**Background**

A toy brand sells science kits through school suppliers and toy chains. It wants a four-wheel, gear-driven rover with a body that bends. Children of eight and up build it at home, then try out how its shape changes what it can climb. The brand reorders each season and sells spares, so pieces must stay interchangeable. We need 50,000 kits a year.

**Goals**

- Drive all four wheels at every body angle, at 70 mm/s or more on a flat floor.
- Let the child set the body anywhere from 90 to 180 degrees by hand. It must then hold 2.3 N m.
- Offer at least 100 set-ups of the running gear, changed without tools.
- Climb a 90 mm step in at least one set-up.
- Run for 3 hours on one set of cells.
- Survive a child holding the wheels while it runs.
- Show the working drive; children should see how it moves.

**Constraints**

- Set up for a flat floor, at any body angle: at most 270 mm long, 160 mm wide and 140 mm high.
- At most 450 g with cells.
- 6 V from AAA cells (IEC LR03, up to 10.5 mm across and 44.5 mm long), reached only with a tool.
- Dry floors, carpet and dry ground; no water.
- Toy safety to EN 71-1: 90 N pull on whatever it is carried by, and 0.34 N m on anything turned by hand.
- Home assembly with one cross-head screwdriver. Soldering and work with special tools stay in the factory.
- The maker is a toy and hobby kit factory with moulding, toolmaking, printing, sewing, packing and electronics assembly. Its regular suppliers cover castings, sheet and wire work, machined metal, rubber, foam, plating, motors and fasteners.

---

**What the brief asks of the drive and the body**

Two load cases set the sizes.

- Climbing: a 435 g rover weighs 4.3 N. If both axles lift it at once on a reach of 53.5 mm, the wheels need 4.3 × 0.0535 = 0.23 N m.
- Bending: the body joint must hold 2.3 N m at any angle.

**1. Split wheels that become hooks**

A round wheel needs a radius of about the step's height. For 90 mm that is 180 mm across, above the 140 mm height limit. A fixed hooked wheel would climb, but it would bump along on the flat and give few set-ups.

So each 68 mm wheel is two half discs that plug together along their seam, with three pins and three rings 19.5 mm apart. Closed, they roll. Shifted, their ends become hooks. The axle fits any of the three pins: 34 + 19.5 = 53.5 mm of reach from an end one. Shifts of up to two stations either way give five arrangements. With three axle places that makes 15 per axle, and 225 over two axles.

**2. One motor at the hinge, and gears in sight down both arms**

A motor on each axle would take wires across the moving joint and double the starting current. I put one motor in the front arm and drive a 40-tooth gear on the hinge axis. From it, two 24-tooth idlers lead to a 40-tooth axle gear in each arm, all module 1. The centres are 32 + 24 + 32 = 88 mm. A direct pair of equal gears would each be 88 mm across and hit the floor under a 68 mm wheel.

Both axles turn the same way at hinge speed, whatever the body angle. At worst one axle takes all that the clutch (decision 3) passes, up to 0.58 N m. That is 0.58 / 0.020 = 29 N on teeth that overlap by 4 mm, or about 29 / (4 × 1 × 0.34) = 21 MPa, some half the yield of moist PA6 and less for acetal and polycarbonate. The polycarbonate hinge gear's fatigue life is still to be tested. Each gear has a flange, on the inner and outer side by turns, which overlaps its neighbours and keeps the chain in line.

**3. A 412 to 1 reduction with a slipping clutch**

A plain 130-size motor gives about 1 mN m at 9,800 rpm. That would leave 0.25 N m at the hinge shaft, and 53.5 mm hooks may take 0.31. So I specify one of the same size and speed, rated at 1.6 mN m. The stages are 42/9, 42/10, 42/10 and 50/10, together 412. At 60 per cent efficiency the shaft gets 0.0016 × 412 × 0.6 = 0.40 N m at 24 rpm. Three stages would need about 7.4 each: at module 0.6 the last wheel would have 74 teeth and be 44 mm across, against 30 mm now.

The last gear drives the 5 mm hexagon hinge shaft through face teeth, pressed together by a 28 N spring. I expect them to slip at 0.35 to 0.58 N m; under 24 N they might slip at 0.3, too soon for the hooks. This spares the gears when a child holds the wheels. The last pinion then takes up to 0.58 / 0.015 = 39 N, or about 39 / (3.5 × 0.6 × 0.3) = 62 MPa at its roots, so its PA6 has 30 per cent glass.

In the side gears, 0.58 / 0.020 = 29 N could still pinch a finger. So a flat guard of clear polycarbonate, 1.8 mm thick, stands before each arm's gears on three bosses of the chassis wall. It leaves 8.3 mm to that wall, too little for the 8.6 mm test finger of EN 71-1. From above, where the walls' edges lie 11 mm (front arm) and 12 mm (rear arm) over the gear line, the finger's round tip sinks 4.3 − √(4.3² − 4²) = 2.7 mm past them, to 8.3 and 9.3 mm. From 9.3 mm down it touches the hinge gear and an idler at once, and on the rear arm these draw it in. So both edges must rise to 13 mm there, which stops the tip at 10.3 mm. This is to be tried with that finger. The guard's screw heads clear the wheels by 1.7 mm, and turned over, the same piece fits the other arm.

**4. A worm to hold the body angle**

A friction joint at the hinge barrel's 19 mm radius needs 2.3 / 0.019 = 121 N of friction. At a coefficient of 0.25 that is a 480 N clamp, under which plastic creeps. A toothed lock gives only fixed steps, and the rover drops while it is open.

A worm on the rear arm turns against a sector of a 28-tooth gear, fixed in the front housing. Its lead angle of 5.5 degrees locks it, and 90 degrees take seven turns of the knob. At 17.5 mm pitch radius the load is 2.3 / 0.0175 = 131 N. If one tooth takes it all at its tip, bending at the root, 2.54 mm thick and 8 mm wide, is 6 × 131 × 2.81 / (8 × 2.54²) = 43 MPa, two thirds of acetal's yield. The worm is PA6 with 30 per cent glass, its thread thinned by 0.4 mm to leave the acetal teeth that much thicker.

**5. Two arms joined by jaws**

The housing has a hollow trunnion on each side, with the hinge shaft inside. The rear chassis slides over them with open jaws, which take the worm's thrust up and down. Cradles on its lid keep the trunnions in. Ribs carry the thrust from the worm's tower to the side walls. The front chassis stops the joint at 90 degrees, and a tongue over the hinge stops it at 180.

**6. Axles that double as wheel mounts**

Each axle is 3 mm hexagon steel. A gear is pressed on its near end and a hub on its far end. Both run as 7 mm journals in 7.25 mm bores and end in square pegs with barbs, which the wheels snap onto. The steel runs 5.3 mm into each peg, so that plastic alone doesn't carry the bending there.

**7. Cells, wiring and handle in the front arm**

Four AAA cells lie across a bay under the front arm, so no wire crosses the hinge. Two posts before each plus contact leave 4.2 mm: a cell's nub passes and its flat end doesn't. The door's screw is captive. Two leads run from the tray to a small board with the switch, and two more to the motor. Both pairs plug in. The board also needs a resettable 0.5 A fuse, which isn't in the model yet.

The polycarbonate handle has 4 mm necks and wider collars, shut in between the housing shells. All 90 N on one neck would be 90 / 12.6 = 7 MPa in plain tension.

**Making**

- Chassis, shells, lids, gear pins and wheel halves: ABS, injection moulded. At 50,000 kits the moulds pay, and screw bosses, bearings and snaps come with the shape. Main walls are 1.3 to 1.8 mm with 0.6 to 1 degree of draft; slides form the side holes and the guards' bosses.
- Cab, guards, hinge gear and handle: moulded polycarbonate, the cab and guards clear and the hinge gear translucent.
- Other gears, sector, bushes and clutch: moulded acetal or PA6.
- Treads: moulded TPE, stretched over the rims and hooked round their ends.
- Axles and hinge shaft: drawn hexagon bar, turned and nickel plated.
- Battery contacts: stamped spring steel. Clutch spring: coiled stainless wire.
- Bought: motor, switch, connectors, steel pins, clip, insert, washers and screws.

**Assembly and service**

1. The factory solders the board, the motor leads and the battery tray, and builds the clutch on its shaft.
2. Board, motor, sector and clutch go into the near shell, then the pins, the gears (slowest first) and the handle. The far shell closes it with three screws.
3. The rear chassis, with its cab, slides over the trunnions. The worm is wound in from below; the knob and hinge gear follow.
4. On the rear arm the spoked idler goes on before the flanged one, whose flange overlaps it. Then come the pins, the axle, the guard and the lid.
5. The front chassis is screwed to the housing. Its gears, axle and guard follow in the same order, then the battery tray.
6. The wheels are plugged together and pushed on; the cells and their door go in last.

For service the wheels pull off, and the tray unplugs. The rear lid comes off with the body straight.

**Check against the brief**

- Four driven wheels at every angle: met. Turning the knob also turns the rear wheels, since their idlers roll round the hinge gear.
- Speed: met by calculation on fresh cells, π × 68 × 23.8 / 60 = 85 mm/s under load against 70. Below about 6 × 70 / 85 = 4.9 V it may fall short, so part-used cells must be tried too.
- Body angle: 90 to 180 degrees, met. Holding 2.3 N m: to be tested; the sector's teeth carry it by calculation.
- Set-ups: 225 with like wheels on an axle, but only 7 × 7 = 49 of these keep both axle gears off the floor. Set singly, the wheels give 7⁴ = 2,401 that do: enough by count, but to be tried on the floor. In four of the seven the axle sinks to 34² / 53.5 = 21.6 mm, which leaves 0.5 mm under its gear, so the guard's round end, 20.8 mm in radius, stays inside the gear's outline; without these four only 3⁴ = 81 are left. Settings outside the seven run badly: with the axle at the end of a round wheel, the rim comes within 34 − 19.5 = 14.5 mm of it, and the axle gear, 21.1 mm in radius, touches the floor once a turn. The longest hooks reach 92.5 mm from each axle and can strike each other, as the axles are at most 176 mm apart.
- Carpet and dry ground: missed in most set-ups, as 0.5 mm under an axle gear is less than a carpet's pile. That leaves the 81 set-ups, not 100, and fewer on pile deeper than 24.9 − 21.1 = 3.8 mm, until smaller axle gears or a shorter station pitch give more room.
- 90 mm step: missed as a dependable ability. I expect it only in some attempts, with the body straight and long hooks; many other settings tip backward. The longest reach, 34 + 3 × 19.5 = 92.5 mm, needs 4.3 × 0.0925 = 0.40 N m at 435 g before losses, all that the motor is rated for and more than the clutch is sure to hold. There only the ribs on one pin hold the outer half. The 53.5 mm hooks may take 0.30 × 450 / 435 = 0.31 N m at 450 g, which the motor's 0.40 and the clutch's 0.35 cover. The weight's place still has to be worked out against tipping and tried on the step with these hooks, 2 × 53.5 = 107 mm from tip to tip, since longer ones can slip the clutch.
- Running time: to be tested. 3 h at about 0.25 A takes 0.75 Ah, and the stronger motor may take somewhat more. An alkaline AAA cell gives roughly 0.85 Ah at that rate, so above 0.28 A the motor must change.
- Held wheels: the clutch's slip torque is to be tested.
- Visible drive: met, with side gears that stay in sight behind clear guards.
- Size: met. Length 176 + 68 = 244 mm of 270 with the body straight, width 142 mm of 160 over the wheel faces, height 127 mm of 140 at 90 degrees.
- Mass: my budget is 350 g, but the pieces add up to about 435 g: 389 g without cells, 17 g of it for the guards, and 4 × 11.5 = 46 g of cells. That is inside 450 g, to be confirmed on the scales; the knob's coupling, a thicker handle bar and anything added for balance have to fit in the 15 g left. At 435 g a lift on both axles takes 4.3 × 0.0535 = 0.23 N m before the losses in the side gears, and perhaps 0.30 with them, within the motor's rated 0.40.
- Cells: 4 × 1.5 = 6 V and a screwed door, met. The bay's 10.6 mm height leaves 0.1 mm over the thickest cell, which its tolerance must respect.
- 90 N on the handle: not met by calculation, and to be tested. The necks carry it in tension, but a pull on the middle of the thin bar also bends it, and that is the weak spot: 90 × 44.3 / 4 / 10.7 = 93 MPa if its ends can turn, above polycarbonate's yield of about 60. Firm ends would halve this, but aren't sure, so the bar must become thicker.
- 0.34 N m on the knob: not met by calculation, and to be tested. Wound against a stop, with friction of 0.15, it puts 0.34 / (0.0065 × tan 14.5°) = 200 N on the sector, or 3.5 N m on the joint. That is more than the holding load, and 43 × 200 / 131 = 66 MPa on a single sector tooth, about acetal's yield. A slipping coupling in the knob must let go at 0.34 × 131 / 200 = 0.22 N m, which keeps the sector at its holding load. On a wheel, 0.34 stays below the gears' 0.58 N m.
- Home assembly: every screw is cross-head, but the 2 mm lamp screws must be ordered with a recess that fits the same driver. Whether a child can press in the pins and axle gears is to be tested.
- Spares: interchange isn't shown. Push fits have only 0.06 mm of interference, so limits and gauges must be set for every season's batch.

**Safety, carpet and the 90 mm step**

The model below still lacks the higher wall edges beside the hinge gear, the fuse, the thicker handle bar, the knob's coupling, more room under the axle gears and the new balance. All six hold up its release: the edges, the fuse and the handle bar for the child's safety, the others because the brief asks for what they bring.

design.py (build123d, millimetres) builds the pieces and their assembly, and ends with product, the parts list, where each made piece names the folder of its shop programs. Its other words: bodies: what moves as one, the first standing still; joins: how the copies of a body hold; joints: a tree, each at 0 in the pose drawn; holds_by: the pair that keeps a setting, or hand, or load; lifted: off the floor for this move; flexible: thin and springy; stops: copies that meet at the end of a range; couples: gears, screws, belts and cables; rolls: how it runs on the floor; cables: drawn only; order: each copy with the way it comes from, and how far; show: about six seconds of the product at work; along: threaded on before the wire is fixed; wobbles: wheels off centre; yearly: how many are made in a year; spec: the ratings, loads, sizes and flows of such a product; drives: what moves each axis. Part 1 of 3:

FILE: design.py
"""A four-wheel-drive toy with a hinged body, side gears behind clear guards and split wheels."""
from functools import cache
from math import acos, atan2, cos, degrees, dist, pi, radians, sin, tan

from build123d import *


# In an arm, u runs along the gear chain from the hinge, y across and v up.
# Chassis pieces are built in (u, y, v); shells, gears and wheels in (u, v), with z along their axis.

# Mouldings
WALL, THIN, RIB = 1.8, 1.5, 1.1
DRAFT, SLIM = 1, 0.6  # degrees: walls; bosses, ribs and bores
PLAY = 0.25  # in moulded running fits
GRIP = 0.06  # interference of a push fit in plastic
LAND, LONG_LAND = 2.8, 7.5  # straight length of a seat in ABS or PC, and in acetal or PA6; the rest of it has draft

MODULE, BIG_TEETH, SMALL_TEETH, BACKLASH = 1, 40, 24, 0.2
FLANGED_U = MODULE * (BIG_TEETH + SMALL_TEETH) / 2
SPOKED_U = FLANGED_U + MODULE * SMALL_TEETH
AXLE_U = SPOKED_U + FLANGED_U
BODY_ANGLE, BODY_RANGE = 120, (90, 180)
TILT = (180 - BODY_ANGLE) / 2
WHEEL_R = 34
HINGE_Z = WHEEL_R + AXLE_U * sin(radians(TILT))
SIDE_Y, PANEL_Y, GEAR_Y, WHEEL_Y = 42, 44.2, 42.3, 56  # chassis wall, its raised panels, backs of the gears and wheels
TEETH_TOP, FLANGE_FOOT, FLANGE_TOP, BACK_FLANGE_T = 5.7, 6.3, 7.5, 1.1
SMALL_RIM_R, BIG_RIM_R = 9, 16.8
PIN_D, PIN_HEAD_D, PIN_SEAT = 4.6, 5.8, 3.8
PIN_STEM_D, PIN_TIP_D = 4, 3.8  # the tip leads, and the stem is pressed in up to its shoulder
PAD = 4  # wall thickness round pins and journals
NECK_DEPTH, NECK_W, NECK_COLLAR, FORK_T, FORK_HALF = 0.7, 2, 1.3, 1.2, 3.8  # forks on tray and lid hold pins and journals by their necks

# Axles
AXLE_AF, AXLE_HALF, END_CHAMFER = 3, 61.2, 0.3  # the steel runs on into the roots of the pegs
JOURNAL_D, HUB_D = 7, 9
PEG, PEG_CORNER = 4.6, 1  # wide enough for a wall round the axle
PEG_SOLID, PEG_CATCH, PEG_L, PRONG_T, PRONG_W, BARB = 6.3, 10.3, 12.1, 0.95, 2.4, 0.4  # the peg's barbed prongs
FAR_LEAD = 15  # degrees by which the far wheels run ahead

# Clear guard before an arm's gears: its outline is (u, v, corner radius), and a round end covers the axle gear
SHIELD_Y, SHIELD_END_R = GEAR_Y + FLANGE_TOP + 0.5, 20.8  # 8.3 from the chassis wall, too narrow for a finger
SHIELD = [(16, 15, 4), (16, -7, 3), (25.5, -16.5, 3), (84, -16.5), (84, 15)]  # cut back below, where the two guards near each other at 90 degrees
SHIELD_SCREWS = [(44, 11.3), (44, -11.3), (67, -13)]

# Wheels
STATION = 19.5  # between the three pins, rings and axle sockets on a seam
WHEEL_W, FACE_T, RIM_R, RIM_T, LIP_R, FACE_R = 14, 1.4, 29.9, 1.3, 30.6, 28.3
LIP_Z, EDGE_Z, STEP_Z, SEAM = 10.8, 12.2, 6.3, 0.1
BEAD_Z = 2.4  # a bead on the rim's inner edge lies under the tread
LOBE_D, RING_BORE, RING_D = 8.6, 7.6, 11
RING_PLAY, RING_GRIP, GRIP_RIB_L, GRIP_RIB_R = 0.2, 0.16, 2.2, 1.5  # the pins slide in the rings; two rounded ribs on each end pin spring a ring oval
SLOT_R, SLOT_W, SLOT_FROM, SLOT_TO, SLOT_FOOT, EYE_AT, EYE_D = 21, 4.2, 60, 150, 4, 30, 3.6
GROOVE_FROM, GROOVE_W, GROOVE_DEPTH = 13.5, 3.6, 0.9
TREAD_R, TREAD_W, LUG_PITCH, HOOK_R, HOOK_T, HOOK_L = 33.2, 10.4, 10, 25.5, 3, 9

# Housing: outlines at the parting plane, (u, v) or (u, v, corner radius)
FLOOR_OUT = -1
BODY = [(-77.9, FLOOR_OUT), (-35, FLOOR_OUT), (-31, -5), (-31, -12), (-27, -16.3), (15.4, -16.3, 15), (15.4, 15.4, 15),
        (-20.3, 15.4), (-33, 27.6), (-32.5, 42.6), (-67.5, 42.6), (-77.9, 35.3)]
HUMP_BACK, HUMP_TOP, SPINE_TOP = 1.3, 46, 43.7
HUMP = [(-40, 10), (HUMP_BACK, 10), (HUMP_BACK, HUMP_TOP, 14), (-28.2, HUMP_TOP), (-34.2, 40), (-40, 40)]
SPINE = [(-79, 5), (-37, 5), (-34, 41.5), (-36, SPINE_TOP), (-67.8, SPINE_TOP), (-79, 36)]
BODY_Y, BODY_EDGE, HUMP_Y, HUMP_EDGE, SPINE_Y, SPINE_EDGE = 27, 4, 20.5, 1.5, 10, 0.7
BARREL_R, BARREL_Y = 19, 23
FINS = [(26.7, -55.3), (24.4, -52.9), (22.1, -50.5)]  # v and rear end of the side ribs
HANDLE_D, HANDLE_NECK, HANDLE_TOP, RING_PITCH, RING_DEPTH, RINGS = 5.6, 4, 55.7, 2.45, 0.35, 10
HANDLE_FEET = [(-58, 45.8, SPINE_TOP), (-13.7, 48.4, HUMP_TOP)]  # u, top of the pad, the roof that it stands on
NEAR_WELL, WELL_D = (-35, 16.2), 8.6
FAR_WELLS, FAR_WELL_D = [(-65.4, 34.6), (-68, 10)], 6.2
JOINT_Y, RABBET, CUP_H = 11, 1.4, 1.2  # where the wells meet their bosses; the step in the shells' rim; the cup that centres a boss
TRUNNION_D, COLLAR_D, COLLAR_Y, BUSH_D = 13, 15, 38, 8.4
EAR_U, CHASSIS_EAR_U = (-72, -25.5), -44  # ears for the tray's screws and for the chassis' own
EAR_Y, EAR_V, EAR_T, EAR_HALF = 34.3, 0.6, 2, 3.8

# Motor and reduction, 412 to 1
MOTOR_AT, MOTOR_FACE_Y = (-15.3, 31.3), 8.5
CAN_D, CAN_FLATS, CAN_L, SPINDLE_D = 20, 15, 25, 2  # 130-size motor
FINE, MOTOR_PINION, FINE_PINION, FINE_WHEEL = 0.5, 9, 10, 42
LAST, LAST_PINION, LAST_WHEEL = 0.6, 10, 50
SHIFT, FINE_BACKLASH, FINE_W, LEVEL = 0.3, 0.1, 2.4, 3
FINE_HUB_R, FINE_RECESS = 2.6, 1.1  # the web lies so far under the hub's running face
FIRST_STAGE, STAGE = (FINE * (pinion + FINE_WHEEL) / 2 for pinion in (MOTOR_PINION, FINE_PINION))
LAST_STAGE = LAST * (LAST_PINION + LAST_WHEEL) / 2
RATIO = FINE_WHEEL / MOTOR_PINION * (FINE_WHEEL / FINE_PINION) ** 2 * LAST_WHEEL / LAST_PINION
OUTPUT_Y, OUTPUT_W, FIRST_TOP_Y = 4.5, 3.5, 18
DOWEL_D, DOWEL_L, DOWEL_SEAT, DOWEL_ROOM = 2, 16, 3.4, 0.8  # ISO 2338, which may be 0.5 longer or shorter: its seat in the far shell, and the room behind it

# Hinge shaft and slip clutch
SHAFT_AF, SHAFT_NEAR = 5, 44.4
BUSH_Y, FAR_BUSH_Y, BUSH_FLANGE, BUSH_FLANGE_R, BUSH_L, SPIGOT_D, SPIGOT_L = 23.4, 22.8, 1.6, 6.8, 10, 9.8, 10
BUSH_END, SHAFT_FAR = (y + BUSH_FLANGE + BUSH_L for y in (BUSH_Y, FAR_BUSH_Y))
CLIP_Y, CLIP_GROOVE_D, CLIP_D, CLIP_T = SPIGOT_L - BUSH_Y, 4, 9, 0.7  # DIN 6799: the near bush and the dog stop on it
DOG_D, DOG_T, DOG_JOURNAL_D, DOG_JOURNAL_L = 14, 2.5, 7.6, 8
RATCHET_TEETH, RATCHET_H, RATCHET_FLANK, RATCHET_R = 6, 1, 38, (4.2, 6.7)
SPRING_D, SPRING_WIRE, SPRING_COILS, SPRING_FREE = 13, 1.4, 5, 23  # 28 N as fitted: the greased clutch slips at 0.35 to 0.58 N m
SPRING_L = FAR_BUSH_Y - OUTPUT_Y - WALL

# Body angle: a worm on the rear arm turns a sector in the housing
SECTOR_TEETH, SECTOR_W, SECTOR_FROM, SECTOR_TO = 28, 8, -120, 30
SECTOR_WEB, SECTOR_RIM_R, SECTOR_SKIRT = 2, (12.6, 13.9), 3
SECTOR_HUB_R, SECTOR_HUB_L, SECTOR_KEYS, KEY_W, KEY_L, KEY_FROM = 9, 6, 6, 2, 4, 45
TOOTH_GAIN = 0.4  # the acetal teeth are so much thicker, and the glass-filled thread so much thinner
WORM_MODULE, WORM_D, WORM_L, WORM_JOURNAL, WORM_SHANK, WORM_SQUARE = 1.25, 13, 14, 7, 8.8, 4.8
WORM_U, WORM_LEAD = (WORM_MODULE * SECTOR_TEETH + WORM_D) / 2, pi * WORM_MODULE
WORM_FOOT, WORM_TOP, TOWER_V, KNOB_V, KNOB_H, KNOB_TURN = -10, 28, 20.8, 22.2, 9.3, 45

# Front chassis
FLOOR_V, NOSE_U, NOSE_V, TAIL_U, DECK_V = -18.3, -93.8, -6, -17.5, 11
DECK = [(-42, DECK_V), (-42.6, 14.4), (-69, 18.5), (-72.5, 21), (-75.5, 21), (-79, 18), (-84, 17), (-85, 14.3), (-91, 11), (-93.5, 8)]
SKIRT = [(-63.5, -16.9), (-48.9, -20.2), (-46.6, FLOOR_V), (TAIL_U, FLOOR_V)]
FRONT_SIDE = [(TAIL_U, -16.5), (-19, DECK_V), *DECK, (NOSE_U, NOSE_V), (-84.6, -16.9), *SKIRT]
INNER_Y = 40.4  # inside the side walls, at their lower edge

# Battery bay for four AAA cells (IEC LR03)
CELL_D, CELL_L, CELL_PITCH, CELL_V = 10.3, 44.3, 11, -13.05
BAY_U, BAY_Y, BAY_TOP, PLATE_T = -56.5, 26.8, -7.7, 1.6
CELL_U = [BAY_U + (i - 1.5) * CELL_PITCH for i in range(4)]
PLUS_SIDES = [-1, 1, -1, 1]
GUARD_Y, GUARD_GAP = 21.05, 4.2  # posts stand 0.4 before each plus leaf: a cell's nub passes between them, its flat end doesn't
HOOK_U, HOOK_Y, DOOR_SLIDE = (BAY_U - 7, BAY_U + 13), -33.5, 2.2
DOOR_SCREW_AT, DOOR_SEAT_V, DOOR_WELL_V, DOOR_WELL_D = (BAY_U, 33.2), -17.4, -16, 8.4
CAPTIVE_D, CAPTIVE_L, CAPTIVE_NECK_D, CAPTIVE_NECK_L, CAPTIVE_HOLE_D = 3, 6, 2.1, 2.2, 2.5  # DIN 7964: its thread is wider than the door's hole
INSERT_D, INSERT_L = 4, 4
STRIP, FOLD_R, FOLD_ANGLE, FOLD_AT, LEAF_W, LEAF_L = 0.2, 1.2, 150, 8.9, 3.6, 5.4  # each leaf is pressed in 0.3 to 0.8, by the shortest to the longest cell
LUG_W, LUG_L, CLAW_W, CLAW_SLIT, CLAW_ROOT, CONTACT_SLOT = 3.4, 5, 0.5, 0.7, 6, 5.9
PLATE_EDGE, GUIDE_GAP = 4.6, 0.35  # a contact's plate beside its leaf; the groove that holds it to the wall
LINK_LEAVES, TERMINAL_LEAVES = (-CELL_PITCH / 2, CELL_PITCH / 2), (0,)
LINKS = [(BAY_U - CELL_PITCH, 1), (BAY_U, -1), (BAY_U + CELL_PITCH, 1)]  # u and side
TERMINALS = [(CELL_U[0], -1), (CELL_U[3], -1)]  # plus, minus

# Rear chassis and cab
REAR_FLOOR, REAR_DECK, REAR_END, REAR_EAR_R, REAR_MOUTH = TAIL_U, 12, 95.7, 12, 17
REAR_SIDE = [(-REAR_EAR_R - 0.1, 0), (-REAR_EAR_R, REAR_DECK, 11.5), (90, REAR_DECK), (95.3, 6.7), (REAR_END, REAR_FLOOR), (-2, REAR_FLOOR), (-11.8, -10)]
JAW_Y = COLLAR_Y + 0.45  # inside the jaws that take the trunnions and hold the shells shut
CRADLE_Y, CRADLE_T, CRADLE_U = (31.3, 36.6), 2.1, -11  # the lid's cradles round the collars
FENDER = [(50.5, 11), (51.5, 17.8), (77, 19.6), (86, 11)]
BULKHEAD_U, STRINGER_Y, FRAME_FOOT = (39, 64), 9, -11  # the frame under the worm's tower
LID_SCREWS = [(u, side * y) for u, y in ((16.5, EAR_Y), (81, 20)) for side in (-1, 1)]
CAB_FRONT, CAB_BACK, CAB_TOP, CAB_Y = 52, 79.3, 31.3, 39.6
CAB_SIDE = [(CAB_FRONT, REAR_DECK), (CAB_FRONT + 0.4, CAB_TOP, 2), (70.5, CAB_TOP, 4), (CAB_BACK - 0.2, 22.8, 4), (CAB_BACK, REAR_DECK)]
CAB_SCREWS = [(72.5, side * 33.5) for side in (-1, 1)]
LAMP_U, LAMP_Y, LAMP_D, LAMP_H = 65.5, 18, 9.4, 6.7
LAMP_SCREWS = [(LAMP_U, side * LAMP_Y) for side in (-1, 1)]

# Switch and its board
SWITCH_AT, THROW, SWITCH_KNOB = (-43.3, 29.2), 2.5, (5.4, 5)
BOARD_Y, BOARD_T, SWITCH_H, LEVER, LEVER_L, SWITCH_PITCH = -17.6, 1.6, 4.5, 1.5, 5, 2.54
BOARD = [(-17.7, -7.8, 1), (6.3, -7.8, 1), (6.3, 6.2, 1), (0.3, 6.2, 1), (0.3, 27.5, 1), (-17.7, 27.5, 1)]  # about the switch; y points down
BOARD_SCREWS, BOARD_HOLE_D, SWITCH_HOLE_D, SOCKET_HOLE_D = [(-13.7, -3.8), (-3.7, 14.2)], 2.7, 0.8, 0.75
BATTERY_SOCKET, MOTOR_SOCKET, SOCKET_PITCH = (-10.7, 23.2), (-13, 4.5), 2  # JST PH; the battery's looks down through the housing's floor
SOCKET_U, SOCKET_W, SOCKET_H = SWITCH_AT[0] + BATTERY_SOCKET[0], 5.9, 4.8

# Tapping screws
SCREW_D, SMALL_SCREW_D, LAMP_SCREW_D, BOSS_D, SCREW_WELL_D = 2.6, 2.3, 2, 5.4, 5.4
PILOT, CLEAR = 0.8, 0.3  # pilot hole as a share of the screw; what a through hole is wider


# ---------------------------------------------------------------- outlines and drafted features

def polar(r, angle, about=(0, 0)):
    return about[0] + r * cos(radians(angle)), about[1] + r * sin(radians(angle))


def bearing(a, b):
    """Direction from a to b, in degrees."""
    return degrees(atan2(b[1] - a[1], b[0] - a[0]))


def lean(height, draft=DRAFT):
    return abs(height) * tan(radians(draft))


def rect(x0, x1, y0, y1, r=0):
    return [(x0, y0, r), (x1, y0, r), (x1, y1, r), (x0, y1, r)]


def square(side, r=0):
    return rect(-side / 2, side / 2, -side / 2, side / 2, r)


def hexagon(flats):
    return [polar(flats / 2 / cos(pi / 6), 60 * k) for k in range(6)]


def both_sides(half):
    """A plan outline from its half at +y."""
    return [*half, *((x, -y) for x, y in reversed(half))]


def contour(points, inset=0.0):
    """The closed line through (x, y) or (x, y, corner radius), moved inward by inset."""
    spots = [Vector(p[0], p[1]) for p in points]
    sense = 1 if sum(a.cross(b).Z for a, b in zip(spots, spots[1:] + spots[:1])) > 0 else -1
    corners = []
    for point, before, spot, after in zip(points, spots[-1:] + spots, spots, spots[1:] + spots[:1]):
        a, b = (spot - before).normalized(), (after - spot).normalized()
        turn = atan2(a.cross(b).Z, a.dot(b))
        tip = spot + Vector(-a.Y - b.Y, a.X + b.X) * (sense * inset / (1 + a.dot(b)))
        if len(point) > 2 and point[2]:
            r = max(point[2] - inset * sense * (1 if turn > 0 else -1), 0.2)
            leg = r * tan(abs(turn) / 2)
            corners.append((tip - a * leg, tip + (b - a).normalized() * (r / cos(turn / 2) - r), tip + b * leg))
        else:
            corners.append((tip,))
    edges = []
    for corner, following in zip(corners, corners[1:] + corners[:1]):
        if len(corner) == 3:
            edges.append(Edge.make_three_point_arc(*corner))
        edges.append(Edge.make_line(corner[-1], following[0]))
    return Wire(edges)


def stack(outline, *levels):
    """A solid through (z, inset) levels of an outline: its drafts and chamfers. The outline is points, or a function of the inset."""
    return Solid.make_loft([Pos(0, 0, z) * (outline(inset) if callable(outline) else contour(outline, inset)) for z, inset in levels], ruled=True)


def drafted(outline, z0, z1, draft=DRAFT):
    """A pad or pocket that has the outline at z0 and narrows toward z1."""
    return stack(outline, (z0, 0), (z1, lean(z1 - z0, draft)))


def straight(points, z0, z1):
    return Solid.extrude(Face(Pos(0, 0, z0) * contour(points)), (0, 0, z1 - z0))


def across(points, y0, y1, inset=0.0):
    """A side view (x, z) carried across from y0 to y1."""
    return Solid.extrude(Face(Pos(0, y0, 0) * Rot(90, 0, 0) * contour(points, inset)), (0, y1 - y0, 0))


def turned(points, arc=360, start=0):
    """A section (r, z) revolved about z."""
    return Solid.revolve(Face(Rot(0, 0, start) * Rot(90, 0, 0) * contour(points)), arc, Axis.Z)


def post(d, z0, z1, at=(0, 0), draft=SLIM):
    """A round boss or hole that is d across at z0 and narrows toward z1."""
    return Pos(*at) * turned([(0, z0), (d / 2, z0), (d / 2 - lean(z1 - z0, draft), z1), (0, z1)])


def boss(d, z0, z1, at=(0, 0)):
    """A round boss that is d across at its tip z1 and widens toward its root z0."""
    return post(d + 2 * lean(z1 - z0, SLIM), z0, z1, at)


def rib(a, b, root, tip, thickness=RIB):
    """A rib from a to b, with its thickness at the tip."""
    half = thickness / 2 + lean(tip - root, SLIM)
    return Pos(*a) * Rot(0, 0, bearing(a, b)) * drafted(rect(0, dist(a, b), -half, half), root, tip, SLIM)


def bore(d, z0, z1, at=(0, 0)):
    return post(d, z0, z1, at, 0)


def cross_bore(d, u, y0, y1):
    """A hole along y, on an arm's gear line."""
    return Pos(u, 0, 0) * Rot(-90, 0, 0) * bore(d, y0, y1)


def cup(z, way, at):
    """A rim on the end of a screw well, with a lead-in, that centres the boss which the screw enters."""
    inner, outer, top = BOSS_D / 2 + 0.08, BOSS_D / 2 + RIB, z + way * CUP_H
    return Pos(*at) * turned([(inner, z), (outer, z), (outer - 0.03, top), (inner + 0.35, top), (inner + 0.02, top - way * 0.4)])


def blind_hole(d, mouth, floor, at=(0, 0), draft=0):
    """A round hole with a lead-in."""
    r, way = d / 2, 1 if floor > mouth else -1
    return Pos(*at) * turned([(0, mouth), (r + 0.3, mouth), (r, mouth + 0.3 * way), (r - lean(floor - mouth, draft), floor), (0, floor)])


def pilot(screw, mouth, floor, at=(0, 0)):
    """The hole for a tapping screw."""
    return blind_hole(screw * PILOT + 0.06, mouth, floor, at, SLIM)


def socket(points, mouth, floor, lead=0.3, land=LAND):
    """A square or hexagon hole with a lead-in. It has its size over the land at its floor, and draft from there to the mouth."""
    way, relief = 1 if floor > mouth else -1, abs(floor - mouth) - land - lead
    if relief < 0.5:
        return stack(points, (mouth, -lead), (mouth + way * lead, 0), (floor, 0))
    return stack(points, (mouth, -lead - lean(relief, SLIM)), (mouth + way * lead, -lean(relief, SLIM)), (floor - way * land, 0), (floor, 0))


def involute(module, teeth, shift=0.0, backlash=BACKLASH):
    """The outline of a 20 degree spur gear with a tooth on +x, as a function of the inset."""
    pressure, pitch_r = radians(20), module * teeth / 2
    base = pitch_r * cos(pressure)

    def outline(inset):
        tip, root = pitch_r + module * (1 + shift) - inset, pitch_r - module * (1.25 - shift) - inset

        def half(r):
            roll = acos(min(base / r, 1))
            on_pitch = (pi / 2 + 2 * shift * tan(pressure) - backlash / 2 / module) / teeth
            return degrees(on_pitch + tan(pressure) - pressure - tan(roll) + roll - inset / r)

        radial = base > root + 0.2 * module
        low = base if radial else root
        flank, edges = (low, (low + tip) / 2, tip), []
        for k in range(teeth):
            at, pitch = 360 * k / teeth, 360 / teeth
            rise, fall = [polar(r, at - half(r)) for r in flank], [polar(r, at + half(r)) for r in reversed(flank)]
            feet = [polar(root, at + a) for a in (-half(low), half(low), pitch / 2, pitch - half(low))]
            edges += [Edge.make_line(feet[0], rise[0])] if radial else []
            edges += [Edge.make_three_point_arc(*rise), Edge.make_line(rise[-1], fall[0]), Edge.make_three_point_arc(*fall)]
            edges += [Edge.make_line(fall[-1], feet[1])] if radial else []
            edges.append(Edge.make_three_point_arc(*feet[1:]))
        return Wire(edges)

    return outline


def gear_blank(z0, z1, *gear):
    return Solid.extrude(Face(Pos(0, 0, z0) * involute(*gear)(0)), (0, 0, z1 - z0))


def meshed(turn, teeth, other_teeth, toward, near=0):
    """The angle, nearest to near, at which a gear meshes with one that stands at turn and sees it in the direction toward."""
    angle, pitch = toward + 180 - 180 / other_teeth + (toward - turn) * teeth / other_teeth, 360 / other_teeth
    return angle - pitch * round((angle - near) / pitch)


# The three pins of the reduction: place, top of the wheel, foot of the pinion, far end of the pin (all in y)
FIRST_AT = polar(FIRST_STAGE, -80, MOTOR_AT)
SECOND_AT = polar(STAGE, 225, FIRST_AT)
REACH = dist(SECOND_AT, (0, 0))
THIRD_AT = polar(LAST_STAGE, bearing((0, 0), SECOND_AT) + degrees(acos((REACH**2 + LAST_STAGE**2 - STAGE**2) / (2 * REACH * LAST_STAGE))))
THIRD_TOP_Y, THIRD_FOOT_Y = FIRST_TOP_Y - 2 * LEVEL, OUTPUT_Y - 0.2
COMPOUND_H, THIRD_H = FINE_W + LEVEL + 0.3, THIRD_TOP_Y - THIRD_FOOT_Y
TRAIN = [(at, top, top - height, top + 0.2 + DOWEL_SEAT)
         for at, top, height in ((FIRST_AT, FIRST_TOP_Y, COMPOUND_H), (SECOND_AT, FIRST_TOP_Y - LEVEL, COMPOUND_H), (THIRD_AT, THIRD_TOP_Y, THIRD_H))]
BOARD_BOSSES = [(SWITCH_AT[0] + x, SWITCH_AT[1] - y) for x, y in BOARD_SCREWS]


# ---------------------------------------------------------------- housing

def housing_form(wall=0.0):
    """Body, hump, spine and hinge barrel of half the housing; with wall, the room inside them."""
    foot = -1 if wall else 0

    def faceted(points, half, edge):
        levels = [(foot, wall - lean(foot)), (half - edge - 0.4 * wall, wall + lean(half - edge)), (half - wall, lean(half - edge) + edge + 0.4 * wall)]
        return stack(points, *levels) if edge > 0.6 * wall else stack(points, levels[0], (half - wall, wall + lean(half)))

    crown = BARREL_R - 0.3
    barrel = turned([(0, foot), (BARREL_R - wall, foot), (crown - wall, crown - 0.4 * wall), (2 * crown - BARREL_Y - 0.4 * wall, BARREL_Y - wall), (0, BARREL_Y - wall)])
    return [faceted(BODY, BODY_Y, BODY_EDGE), faceted(HUMP, HUMP_Y, HUMP_EDGE), faceted(SPINE, SPINE_Y, SPINE_EDGE), barrel]


def rim_form(*levels):
    """The housing's outline near the parting, through (z, inset) levels."""
    barrel = turned([(0, levels[0][0]), *((BARREL_R - inset, z) for z, inset in levels), (0, levels[-1][0])])
    return barrel + [stack(points, *levels) for points in (BODY, HUMP, SPINE)]


def socket_notch():
    """In the near shell's floor, for the battery socket"""
    half = SOCKET_W / 2 + 0.4
    return drafted(rect(SOCKET_U - half, SOCKET_U + half, -2, 2), -2, 0.3 - BOARD_Y - BOARD_T, SLIM)


def rim_notches():
    """What is cut from the rim of both shells: the sector's window, the worm's way, the handle's necks."""
    edge, span = (SECTOR_W + PLAY) / 2, SECTOR_TO - SECTOR_FROM
    window = turned(rect(16, 20, -2, edge), span + 0.8, SECTOR_FROM - 0.4)
    worm_way = turned([(16.2, -2), (20, -2), (20, edge + 3.4), (17.9, edge + 1.2), (16.2, edge + 1.1)], span - 12, SECTOR_FROM + 6)
    necks = [cross_bore(HANDLE_NECK + PLAY, u, roof - WALL - 1, top + 1) for u, top, roof in HANDLE_FEET]
    return [window + worm_way, *necks]


def trunnion_bore():
    """The seat of a bush."""
    return boss(BUSH_D + PLAY, BODY_Y - WALL - 1, BUSH_END)


def well_hole(at, d):
    return boss(d - 2 * lean(BODY_Y + JOINT_Y, SLIM), BODY_Y + 0.1, WALL - JOINT_Y, at)


def switch_window():
    """Wider than the knob's way, so that the switch always reaches its own stops."""
    (u, v), (length, height) = SWITCH_AT, SWITCH_KNOB
    half_l, half_h = (length + THROW) / 2 + 0.4, height / 2 + 0.3
    return straight(rect(u - half_l, u + half_l, v - half_h, v + half_h), BODY_Y - WALL - 0.5, BODY_Y + 1)


def well_features(at, d):
    """A screw well that reaches past the parting: its tube, and the holes in it."""
    tube = post(d + 2 * RIB + 0.2, BODY_Y - 1, -JOINT_Y, at) + cup(-JOINT_Y, -1, at)
    return tube, [well_hole(at, d), bore(SCREW_D + CLEAR, -JOINT_Y, WALL - JOINT_Y, at)]


@cache
def housing_shell():
    """What the two shells share."""
    with BuildPart() as shell:
        add(housing_form())
        # Pads under the handle, and the bar between them
        for (u, top, roof), half, edge in zip(HANDLE_FEET, (4.7, 5.3), (1.2, 1.7)):
            pad = [(u - half, roof - 1), (u + half, roof - 1), (u + half, top - 1), (u + half - 1, top), (u - half + 0.5, top), (u - half, top - 0.5)]
            add(stack(pad, (0, 0), (half - edge + 0.6, 0.07), (half + 0.4, 0.8)))
        add(stack(rect(-43, -35.5, SPINE_TOP - 1.5, SPINE_TOP + 1.5), (0, 0), (1, 0.02), (1.6, 0.6)))
        add(housing_form(WALL), mode=Mode.SUBTRACT)
        # Round cover over the motor's end
        with Locations((*MOTOR_AT, HUMP_Y)):
            add(turned([(0, -0.5), (7.3, -0.5), (7.3, 0.4), (5.4, 3), (4.2, 3), (3.9, 2.5), (3.6, 2.9), (0, 2.9)]))
            add(turned([(0, -WALL - 0.5), (5.2, -WALL - 0.5), (5.15, -0.3), (4.1, 1.1), (0, 1.1)]), mode=Mode.SUBTRACT)
        # Three ribs along the side and round the front corner
        for v, end in FINS:
            add(across([(-77.4, 22.9), (-77.3, 24.4), (-73.9, BODY_Y + 0.8), (end - 0.6, BODY_Y + 0.8), (end, BODY_Y - 0.2), (-73.3, BODY_Y - 0.4)], v - 0.6, v + 0.6))
        # Trunnion for the rear arm
        add([boss(COLLAR_D, BODY_Y - 0.5, COLLAR_Y), boss(TRUNNION_D, COLLAR_Y, SIDE_Y - 0.2)])
        add([trunnion_bore(), boss(BUSH_D + 1.4, SIDE_Y, BUSH_END)], mode=Mode.SUBTRACT)
        # Slotted ears for the screws of chassis and tray, with a lead-in for the chassis' bosses
        for u, root in ((EAR_U[0], BODY_Y - BODY_EDGE + 0.3), (CHASSIS_EAR_U, BODY_Y - BODY_EDGE + 0.3), (EAR_U[1], BODY_Y - 0.5)):
            front, back, under, top = u - EAR_HALF, u + EAR_HALF, EAR_V - 0.1, EAR_V + EAR_T + 0.1
            add(drafted([(front, under), (back, under), (back, top), (front + 1, top), (front, top - 0.6)], root, EAR_Y + 2.7, SLIM))
            slot = (SCREW_D + CLEAR) / 2
            add(across([(u - slot, EAR_Y - slot), (u + slot, EAR_Y - slot), (u + slot + 0.1, EAR_Y + 3), (u - slot - 0.1, EAR_Y + 3)], -1, 4), mode=Mode.SUBTRACT)
        add(housing_form(WALL)[0], mode=Mode.SUBTRACT)
        add(rim_notches(), mode=Mode.SUBTRACT)
    return shell.part


def make_near_shell():
    inside, hump_inside, seat = BODY_Y - WALL + 0.3, HUMP_Y - WALL + 0.3, CAN_L - MOTOR_FACE_Y
    with BuildPart() as cradle:  # holds the 130 motor by its round ends
        can = rect(-CAN_D / 2 - 0.2, CAN_D / 2 + 0.2, -CAN_FLATS / 2 - 0.2, CAN_FLATS / 2 + 0.2, 3)
        add(stack(can, (hump_inside, -RIB - 0.4), (4, -RIB - 0.2)))
        add(stack(can, (hump_inside, 0.16), (4.4, 0), (4, -0.2)), mode=Mode.SUBTRACT)
        add(drafted(rect(-5.4, 5.4, -12, 12), 4, hump_inside, SLIM), mode=Mode.SUBTRACT)
        add(turned([(5.2, hump_inside), (6.6, hump_inside), (6.55, seat), (5.25, seat)]))
    with BuildPart() as lip:  # it enters the step in the far shell's rim
        add(rim_form((0.3, WALL / 2 + 0.02), (0.4 - RABBET, WALL / 2 + 0.05), (-RABBET, WALL / 2 + 0.3)))
        add([rim_form((0.3, WALL - 0.02), (-RABBET, WALL - 0.04)), *rim_notches()], mode=Mode.SUBTRACT)
        add([drafted(rect(u - HANDLE_D / 2, u + HANDLE_D / 2, roof - WALL - 1, top), -RABBET, 0.3) for u, top, roof in HANDLE_FEET], mode=Mode.SUBTRACT)
    with BuildPart() as frame:
        # A slotted tube takes the sector's hub and keys; two walls shut the worm's way off from the gears
        face, bore_r = (SECTOR_W + PLAY) / 2, SECTOR_HUB_R + 0.08
        add(boss(2 * bore_r + 2.6, inside, face))
        add([rib(polar(bore_r, at), polar(BARREL_R, at), inside, face) for at in (SECTOR_FROM + 3, SECTOR_TO - 3)])
        # Ribs brace each of the long bosses in two directions
        inward = bearing((0, 0), FIRST_AT)
        add([rib(FIRST_AT, polar(bore_r, inward), inside, face, RIB - 0.1), rib(THIRD_AT, (-30.5, -7), inside, 0.3)])
        add(blind_hole(2 * bore_r, face, inside, draft=SLIM), mode=Mode.SUBTRACT)
        with PolarLocations(0, SECTOR_KEYS, KEY_FROM):
            key = rect(bore_r - 1, bore_r + 2, -KEY_W / 2 - 0.05, KEY_W / 2 + 0.05)
            add(stack(key, (face, -0.3), (face + 0.4, 0), (face + KEY_L + 0.2, lean(KEY_L, SLIM))), mode=Mode.SUBTRACT)
        add([rib(FIRST_AT, polar(16.4, inward), inside, -8.5), rib(FIRST_AT, SECOND_AT, inside, -8.5), rib(THIRD_AT, SECOND_AT, inside, -3), rib(SECOND_AT, NEAR_WELL, inside, -3)])
        body, *others = housing_form(WALL / 2)
        add(body + [*others, bore(4 * BARREL_R, -JOINT_Y, -1)], mode=Mode.INTERSECT)
    with BuildPart() as shell:
        add(housing_shell())
        add([lip.part, frame.part, Pos(*MOTOR_AT) * cradle.part])
        add(socket_notch(), mode=Mode.SUBTRACT)
        # Long bosses for the gear pins
        for (at, _, foot, far), root in zip(TRAIN, (hump_inside, inside, inside)):
            add(boss(3.8, root, 0.2 - foot, at))
            mouth, land = 0.2 - foot, DOWEL_L - far - LAND
            add([blind_hole(DOWEL_D + 2 * lean(land - mouth, SLIM), mouth, land, at, SLIM), bore(DOWEL_D, land, land + LAND, at)], mode=Mode.SUBTRACT)
        # Bosses for the far shell's screws and for the board
        for at in FAR_WELLS:
            add(boss(BOSS_D, inside, JOINT_Y, at))
            add(pilot(SCREW_D, JOINT_Y, inside - 0.5, at), mode=Mode.SUBTRACT)
        for at in BOARD_BOSSES:
            add(boss(2 * SMALL_SCREW_D, inside, -BOARD_Y, at))
            add(pilot(SMALL_SCREW_D, -BOARD_Y, inside - 0.5, at), mode=Mode.SUBTRACT)
        tube, holes = well_features(NEAR_WELL, WELL_D)
        add(tube)
        add([*holes, switch_window()], mode=Mode.SUBTRACT)
        # Mock screw head, and the pip under the switch
        with Locations((*FAR_WELLS[0], BODY_Y)):
            add(turned([(1.2, 0.1), (1.3, -0.4), (1.7, -0.4), (1.8, 0.1)]), mode=Mode.SUBTRACT)
            add(turned([(0, -0.2), (1.2, -0.2), (1.1, 0.2), (0.6, 0.5), (0, 0.5)]))
            add([straight(rect(-x, x, -y, y), 0.1, 1) for x, y in ((0.8, 0.2), (0.2, 0.8))], mode=Mode.SUBTRACT)
        with Locations((SWITCH_AT[0], SWITCH_AT[1] - 7, BODY_Y)):
            add(turned([(0, -0.2), (1, -0.2), (0.9, 0.2), (0.5, 0.5), (0, 0.5)]))
    return shell.part


def make_far_shell():
    # Its outside mirrors the near shell
    inside, hump_inside = BODY_Y - WALL + 0.3, HUMP_Y - WALL + 0.3
    with BuildPart() as cheeks:  # centre the motor's front end and hold it down
        r, ledge, lip = CAN_D / 2 + 0.05, MOTOR_FACE_Y + PLAY, MOTOR_FACE_Y - 3
        add(turned([(r - 1, hump_inside), (r + 1.5, hump_inside), (r + 1.3, lip), (r + 0.3, lip), (r + 0.02, lip + 0.5), (r, ledge), (r - 0.85, ledge)]))
        add(drafted(rect(-CAN_D, CAN_D, -2.8, 6.6), hump_inside, lip), mode=Mode.INTERSECT)
    with BuildPart() as shell:
        add(housing_shell())
        # The step for the near shell's lip, and a tongue that shuts the notch beside the battery socket
        add(rim_form((0, WALL / 2 - 0.03), (RABBET + 0.2, WALL / 2)), mode=Mode.SUBTRACT)
        tongue = rect(SOCKET_U - SOCKET_W / 2 - 0.2, SOCKET_U + SOCKET_W / 2 + 0.2, FLOOR_OUT + 0.05, FLOOR_OUT + WALL)
        add(drafted(tongue, RABBET + 0.2, BOARD_Y + BOARD_T + SOCKET_H + 0.3, SLIM))
        # Seats of the gear pins; the first one stands out of the hump
        add(boss(4.4, HUMP_Y - 0.5, TRAIN[0][3] + DOWEL_ROOM + 1.2, FIRST_AT))
        for (at, top, _, far), root in zip(TRAIN, (hump_inside, inside, inside)):
            add(boss(3.8, root, top + 0.2, at))
            add(blind_hole(DOWEL_D, top + 0.2, far + DOWEL_ROOM, at), mode=Mode.SUBTRACT)
        add(Pos(*MOTOR_AT) * cheeks.part)
        add(boss(BOSS_D, inside, JOINT_Y, NEAR_WELL))
        add(pilot(SCREW_D, JOINT_Y, inside - 0.5, NEAR_WELL), mode=Mode.SUBTRACT)
        for at in FAR_WELLS:
            tube, holes = well_features(at, FAR_WELL_D)
            add(tube)
            add(holes, mode=Mode.SUBTRACT)
        mirror(about=Plane.XY, mode=Mode.REPLACE)
    return shell.part


def make_handle():
    (front_u, front_v, _), (rear_u, rear_v, _) = HANDLE_FEET
    r, first_ring = HANDLE_D / 2, -41
    with BuildPart() as handle:
        with BuildLine() as path:
            FilletPolyline((front_u, front_v), (front_u, 49.6), (-45, HANDLE_TOP), (rear_u, HANDLE_TOP), (rear_u, rear_v), radius=(4, 17, 5))
        start = Plane((front_u, front_v, 0), x_dir=(-1, 0, 0), z_dir=(0, 1, 0))
        with BuildSketch(start):
            Circle(r)
        sweep(path=path.wire())
        with Locations(*(Pos(first_ring + k * RING_PITCH, HANDLE_TOP) * Rot(0, 90, 0) for k in range(RINGS))):
            add(turned([(r + 0.2, -0.65), (r - RING_DEPTH, -0.25), (r - RING_DEPTH, 0.25), (r + 0.2, 0.65)]), mode=Mode.SUBTRACT)
        # Cored from the far side
        with BuildSketch(start):
            Polygon((-1.1, -r - 0.5), (1.1, -r - 0.5), (0.9, 0.8), (-0.9, 0.8), align=None)
        sweep(path=path.wire(), mode=Mode.SUBTRACT)
        # Necks and collars that the shells close round
        for u, top, roof in HANDLE_FEET:
            under = roof - WALL - 0.2
            add([cross_bore(HANDLE_D, u, top, top + 0.8), cross_bore(HANDLE_NECK, u, under, top), cross_bore(HANDLE_D + 0.4, u, under - THIN, under)])
    return handle.part


# ---------------------------------------------------------------- front chassis and battery bay

def side_panels(outlines, way):
    """The raised panels on both walls of a chassis, with pockets for the gears."""
    big_r, small_r = MODULE * BIG_TEETH / 2 + 2.6, MODULE * SMALL_TEETH / 2 + 2
    with BuildSketch() as panels:
        add([Face(contour(points)) for points in outlines])
        for u, r in ((0, big_r), (FLANGED_U, small_r), (SPOKED_U, small_r), (AXLE_U, big_r)):
            with Locations((way * u, 0)):
                Circle(r, mode=Mode.SUBTRACT)
    return [Solid.extrude(Pos(0, side * SIDE_Y, 0) * Rot(90, 0, 0) * face, (0, side * (PANEL_Y - SIDE_Y), 0)) for face in panels.faces() for side in (-1, 1)]


def bearing_places(way):
    """u, side, diameter of the necked end, and bore of the gear pins and the axle's journals."""
    pins = [(way * u, -1, PIN_TIP_D, PIN_STEM_D) for u in (FLANGED_U, SPOKED_U)]
    return pins + [(way * AXLE_U, side, JOURNAL_D, JOURNAL_D + PLAY) for side in (-1, 1)]


def forks(way, floor):
    """Ribs with wedge tips that rise into the necks of an arm's pins and journals."""
    middle, prongs = SIDE_Y - PAD - NECK_W / 2, []
    for u, side, d, _ in bearing_places(way):
        notch = d - 2 * NECK_DEPTH + CLEAR
        half = FORK_T / 2 + lean(floor + notch / 4, SLIM)
        plan, taper = rect(u - FORK_HALF, u + FORK_HALF, side * (middle - half), side * (middle + half)), half - FORK_T / 2
        blade = stack(plan, (floor, 0), (-notch / 4 - 0.5, taper), (0.4 - notch / 4, taper + 0.35))
        prongs.append(blade - cross_bore(notch, u, -SIDE_Y, SIDE_Y))
    return prongs


def bearing_pads(way, top):
    pads = []
    for u, side, _, d in bearing_places(way):
        face = side * (SIDE_Y - PAD - lean(top, SLIM))
        pads.append(drafted(rect(u - d / 2 - 2, u + d / 2 + 2, face, side * (SIDE_Y - 0.5)), top, -d / 2 - 1.8, SLIM))
    return pads


def bearing_holes(way):
    return [Pos(u, side * SIDE_Y, 0) * Rot(90 * side, 0, 0) * turned([(0, 0), (0.54 * d, 0), (d / 2, 0.3), (d / 2, PAD + 0.3), (0, PAD + 0.3)])
            for u, side, _, d in bearing_places(way)]


def guard_mounts(way):
    """Bosses on the near wall that carry an arm's gear guard, and the holes in them."""
    places = [(way * u, v) for u, v in SHIELD_SCREWS]
    bosses = [Rot(90, 0, 0) * boss(BOSS_D, SIDE_Y - 1.4, SHIELD_Y, at) for at in places]
    return bosses, [Rot(90, 0, 0) * pilot(SCREW_D, SHIELD_Y, SIDE_Y + 0.8, at) for at in places]


def front_room(wall=WALL):
    """The hollow under the front deck, from the side."""
    return across([(0, -30), (0, DECK_V), *DECK, (NOSE_U - 0.5, -30)], -SIDE_Y, SIDE_Y, wall)


def front_opening():
    """Where the housing stands in the deck; its sides guide the chassis."""
    return drafted(both_sides([(-79.5, 10.6), (-78.4, 11.8), (-78.4, 23.4), (-74.2, BODY_Y + 0.45), (0, BODY_Y + 0.45)]), 8, 24)


TRAY_SCREWS = [(u, side * EAR_Y) for u in EAR_U for side in (-1, 1)]
CHASSIS_SCREWS = [(CHASSIS_EAR_U, side * EAR_Y) for side in (-1, 1)]


def make_front_chassis():
    with BuildPart() as room:
        add(drafted(rect(-100, 5, -INNER_Y, INNER_Y), FLOOR_V - 3, 25, SLIM))
        add(bearing_pads(-1, 22), mode=Mode.SUBTRACT)
        # Bosses that stand on the housing's ears, and two lugs that stop on the front ones
        add([boss(BOSS_D, 22, EAR_V + EAR_T, at) for at in TRAY_SCREWS + CHASSIS_SCREWS], mode=Mode.SUBTRACT)
        stop = EAR_U[0] - EAR_HALF + 0.1
        for y in (-EAR_Y, EAR_Y):
            add([rib((stop - 3, y), (EAR_U[0], y), 22, EAR_V + EAR_T + 0.3), drafted(rect(stop - 3, stop, y - RIB / 2, y + RIB / 2), EAR_V + EAR_T + 0.3, EAR_V + 0.1, SLIM)], mode=Mode.SUBTRACT)
        add(front_room(), mode=Mode.INTERSECT)
    with BuildPart() as chassis:
        add(across(FRONT_SIDE, -SIDE_Y, SIDE_Y))
        add(room.part, mode=Mode.SUBTRACT)
        add(front_opening(), mode=Mode.SUBTRACT)
        upper = [*DECK[:3], (-69, 5), (-41, 5)]
        lower = [*SKIRT, (TAIL_U, -16.5), (TAIL_U - 1, -10), (-41.5, -10), (-42.5, -13), (-48.6, -18.6), (-63.5, -15.4)]
        add(side_panels([upper, lower], -1))
        # A chamfered block on the deck at each side wall, in line with the flanged gear
        add([stack(rect(-39.5, -30.5, side * 34, side * SIDE_Y), (DECK_V, 0), (DECK_V + 1.8, 1.6)) for side in (-1, 1)])
        bosses, holes = guard_mounts(-1)
        add(bosses)
        add([*bearing_holes(-1), *holes], mode=Mode.SUBTRACT)
        add([pilot(SCREW_D, EAR_V + EAR_T, deep, (u, side * EAR_Y)) for u, deep in zip((*EAR_U, CHASSIS_EAR_U), (18, 9.6, 12)) for side in (-1, 1)], mode=Mode.SUBTRACT)
    return chassis.part


TRAY_UNDERSIDE = [(-91.7, -8.6), (-83.5, FLOOR_V), (-19.6, FLOOR_V)]


def bay(wall=0.0):
    """The room for the cells; with wall, its outside."""
    half, slope = 2 * CELL_PITCH + 0.2, lean(FLOOR_V - BAY_TOP, SLIM)
    return stack(rect(BAY_U - half, BAY_U + half, -BAY_Y, BAY_Y), (FLOOR_V, -wall - slope), (BAY_TOP + wall, -wall + lean(wall, SLIM)))


def screw_wells(places, floor):
    """Tubes that carry a chassis screw up to its boss, and the holes in them."""
    tubes = [boss(SCREW_WELL_D + 2 * RIB, floor + 0.5, EAR_V, at) for at in places]
    return tubes, [hole for at in places for hole in (boss(SCREW_WELL_D, floor, EAR_V - WALL, at), bore(SCREW_D + CLEAR, EAR_V - WALL, EAR_V, at))]


def hook_slots():
    return [straight(rect(u - 3.2, u + 3.2, HOOK_Y - 0.1, HOOK_Y + THIN + DOOR_SLIDE + 0.15), FLOOR_V, FLOOR_V + PLATE_T) for u in HOOK_U]


def door_screw_holes():
    """The pocket for the door's well, and the hole for the insert."""
    return [boss(DOOR_WELL_D + 0.4, FLOOR_V, DOOR_WELL_V, DOOR_SCREW_AT), bore(INSERT_D, DOOR_WELL_V, DOOR_WELL_V + INSERT_L + 1.5, DOOR_SCREW_AT)]


def contact_guide(u, side, edge):
    """A lip on the bay's end wall that holds one edge of a contact's plate."""
    half, groove, foot = abs(edge), BAY_Y - GUIDE_GAP, BAY_TOP - FOLD_AT + 1.5
    section = [(half + PLAY, BAY_Y + 1), (half + PLAY, groove), (half - 1.1, groove), (half - 1.1, groove - RIB), (half + 1.4, groove - RIB), (half + 1.4, BAY_Y + 1)]
    return stack([(u + x * edge / half, side * y) for x, y in section], (BAY_TOP, 0), (foot + 0.7, lean(foot - BAY_TOP, SLIM)), (foot, 0.3))


def polarity_mark():
    """A cell's outline, sunk in the bay's roof with its nub toward +y; plus and minus stand in it."""
    outline = [(-3, -15), (3, -15), (3, 13), (1.2, 13), (1.2, 15), (-1.2, 15), (-1.2, 13), (-3, 13)]
    bars = [rect(-2, 2, 8.5, 9.5), rect(-0.5, 0.5, 7, 11), rect(-2, 2, -11.5, -10.5)]
    return straight(outline, 0, 0.3) - [straight(bar, 0, 0.3) for bar in bars]


def make_battery_tray():
    top = FLOOR_V + PLATE_T
    with BuildPart() as tray:
        add(across([*TRAY_UNDERSIDE, (-19.6, top), (-82.8, top), (-89.6, -8.6)], -INNER_Y, INNER_Y))
        add(drafted(rect(-100, 0, 0.25 - INNER_Y, INNER_Y - 0.25), FLOOR_V, 0), mode=Mode.INTERSECT)
        add(forks(-1, FLOOR_V))
        add(across([*TRAY_UNDERSIDE, (TRAY_UNDERSIDE[-1][0], 0), (TRAY_UNDERSIDE[0][0], 0)], -SIDE_Y, SIDE_Y), mode=Mode.INTERSECT)
        add(bay(THIN))
        tubes, holes = screw_wells(TRAY_SCREWS, FLOOR_V)
        add(tubes)
        # Walls that close the chassis beside the housing
        add([drafted(rect(EAR_U[1] - 0.8, EAR_U[1] + 0.8, side * (BODY_Y + 0.5), side * (INNER_Y - 0.5)), top, EAR_V - 0.3, SLIM) for side in (-1, 1)])
        add([boss(DOOR_WELL_D + 3, top, DOOR_WELL_V + THIN, DOOR_SCREW_AT), boss(INSERT_D + 3.6, top, DOOR_WELL_V + INSERT_L + 1.5 + THIN, DOOR_SCREW_AT)])
        add([bay(), *holes, *hook_slots(), *door_screw_holes()], mode=Mode.SUBTRACT)
        # Which way each cell lies: a mark in the roof, and two posts that keep a reversed cell off the plus leaf
        for u, side in zip(CELL_U, PLUS_SIDES):
            with Locations(Pos(u, 0, BAY_TOP) * Rot(0, 0, 90 - 90 * side)):
                add(polarity_mark(), mode=Mode.SUBTRACT)
                add([stack(rect(way * GUARD_GAP / 2, way * (GUARD_GAP / 2 + 2.3), GUARD_Y, GUARD_Y + 2.8), (0, 0), (-7.5, lean(7.5, SLIM)), (-9, 0.7)) for way in (-1, 1)])
        # Guides for the contacts
        for places, leaves in ((LINKS, LINK_LEAVES), (TERMINALS, TERMINAL_LEAVES)):
            add([contact_guide(u, side, way * (leaves[-1] + PLATE_EDGE)) for u, side in places for way in (-1, 1)])
        # Ribs between the cells, slots for the contacts' lugs
        add([drafted(rect(u + CELL_PITCH / 2 - 0.7, u + CELL_PITCH / 2 + 0.7, -19, 19), BAY_TOP, BAY_TOP - 3, 2) for u in CELL_U[:3]])
        for u, side in LINKS + TERMINALS:
            add(straight(rect(u - CONTACT_SLOT / 2, u + CONTACT_SLOT / 2, side * (BAY_Y - 1.2), side * BAY_Y), BAY_TOP, BAY_TOP + THIN), mode=Mode.SUBTRACT)
    return tray.part


DOOR_HALF, HOOK_TOE = 2 * CELL_PITCH + 2, FLOOR_V + PLATE_T + PLAY


def door_well():
    return [boss(6, FLOOR_V - PLATE_T, DOOR_SEAT_V, DOOR_SCREW_AT), bore(CAPTIVE_HOLE_D, DOOR_SEAT_V, DOOR_WELL_V, DOOR_SCREW_AT)]


def make_battery_door():
    under, half, toe, tab = FLOOR_V - PLATE_T, DOOR_HALF, HOOK_TOE, DOOR_SCREW_AT[1] + 5.6
    with BuildPart() as door:
        add(stack([(BAY_U - half, HOOK_Y, 3), (BAY_U + half, HOOK_Y, 3), (BAY_U + half, 30, 3), (BAY_U + 7, 30, 1), (BAY_U + 5, tab, 3),
                   (BAY_U - 5, tab, 3), (BAY_U - 7, 30, 1), (BAY_U - half, 30, 3)], (under, 0), (FLOOR_V, 0.03)))
        for u in HOOK_U:
            add(straight(rect(u - 3, u + 3, HOOK_Y + 0.03, HOOK_Y + THIN), FLOOR_V, toe))
            add(straight(rect(u - 3, u + 3, HOOK_Y + 0.1 - DOOR_SLIDE, HOOK_Y + THIN), toe, toe + 1.2))
        # A well sinks the screw's head and keeps the door from sliding; the screw's neck stays in its floor
        add(post(DOOR_WELL_D, FLOOR_V, DOOR_WELL_V, DOOR_SCREW_AT))
        add(door_well(), mode=Mode.SUBTRACT)
        # Thumb grooves
        with Locations((BAY_U, -18, under)):
            with GridLocations(0, 3, 1, 4):
                Box(16, 1.2, 0.8, mode=Mode.SUBTRACT)
    return door.part

def contact_outline(leaves, leaf_end):
    """A contact in the flat: solder lug, a barbed claw on each side of it, plate, and its leaves as far as leaf_end."""
    half, lug, shoulder, catch = leaves[-1] + PLATE_EDGE, LUG_W / 2, FOLD_AT - 1.5, -THIN - 0.2
    inner, outer = lug + CLAW_SLIT, lug + CLAW_SLIT + CLAW_W
    claw = [(inner, CLAW_ROOT, 0.2), (inner, catch - 2), (outer - 0.1, catch - 2), (CONTACT_SLOT / 2 + BARB, catch - 0.3), (CONTACT_SLOT / 2 + BARB, catch), (outer, catch), (outer, CLAW_ROOT, 0.2)]
    right = [(lug, -LUG_L, 0.6), (lug, CLAW_ROOT, 0.2), *claw, (outer + CLAW_SLIT, CLAW_ROOT, 0.2), (outer + CLAW_SLIT, 0), (half, 0, 0.3), (half, shoulder, 0.5)]
    fingers = [p for x in reversed(leaves) for p in ((x + LEAF_W / 2, shoulder, 0.3), (x + LEAF_W / 2, leaf_end), (x - LEAF_W / 2, leaf_end), (x - LEAF_W / 2, shoulder, 0.3))]
    return [*right, *fingers, *((-p[0], *p[1:]) for p in reversed(right))]


LUG_HOLE_AT, LUG_HOLE_D = -3.2, 1.2


def battery_contact(leaves):
    centre, end = (FOLD_AT, STRIP + FOLD_R), FOLD_ANGLE - 90
    with BuildPart() as contact:
        add(straight(contact_outline(leaves, FOLD_AT), 0, STRIP))
        add(bore(LUG_HOLE_D, 0, STRIP, (0, LUG_HOLE_AT)), mode=Mode.SUBTRACT)
        with BuildSketch(*(Plane.YZ.offset(x) for x in leaves)):
            with BuildLine():
                inner, outer = (CenterArc(centre, r, -90, FOLD_ANGLE) for r in (FOLD_R, FOLD_R + STRIP))
                tips = [polar(LEAF_L, FOLD_ANGLE, polar(r, end, centre)) for r in (FOLD_R, FOLD_R + STRIP)]
                Polyline(inner @ 1, *tips, outer @ 1)
                Line(inner @ 0, outer @ 0)
            make_face()
        extrude(amount=LEAF_W / 2, both=True)
    return contact.part


def make_link_contact():
    return battery_contact(LINK_LEAVES)


def make_terminal_contact():
    return battery_contact(TERMINAL_LEAVES)


# ---------------------------------------------------------------- rear chassis, cab and angle knob

def rear_opening():
    """Between the jaws, round the housing's barrel, and over the lid's cradles."""
    mouth = REAR_MOUTH + lean(REAR_DECK - REAR_FLOOR, SLIM)
    return [drafted(both_sides([(-20, JAW_Y), (10, JAW_Y), (10, BODY_Y + 0.7), (mouth, BODY_Y + 0.7)]), REAR_FLOOR, REAR_DECK + 0.5, SLIM),
            drafted(rect(0, REAR_EAR_R + 1, -JAW_Y, JAW_Y), REAR_FLOOR, EAR_V + 0.2, SLIM)]


def jaw_slots():
    """Each side wall ends in a jaw, open to the front, which bears the worm's thrust up and down"""
    r = (TRUNNION_D + PLAY + 0.1) / 2
    slot = [(-14, -r - 1.5), (-8, -r), (r, -r, r - 0.05), (r, r, r - 0.05), (-8, r), (-14, r + 1.5)]
    return [Rot(90, 0, 0) * drafted(slot, side * SIDE_Y, side * COLLAR_Y, SLIM) for side in (-1, 1)]


def tower(wall=0.0):
    """The box that carries the worm's upper bearing; with wall, its inside."""
    return stack(rect(REAR_MOUTH, WORM_U + 8.5, -9, 9, 2), (REAR_DECK - 2 * wall, wall), (TOWER_V - wall, wall + lean(TOWER_V - REAR_DECK + wall)))


TONGUE_UNDERSIDE, TONGUE_Y = [(HUMP_BACK, BARREL_R + 0.5), (5, BARREL_R + 0.5), (11.5, 16.2), (15.8, REAR_DECK)], 4
TONGUE_TOP = KNOB_V - 0.4
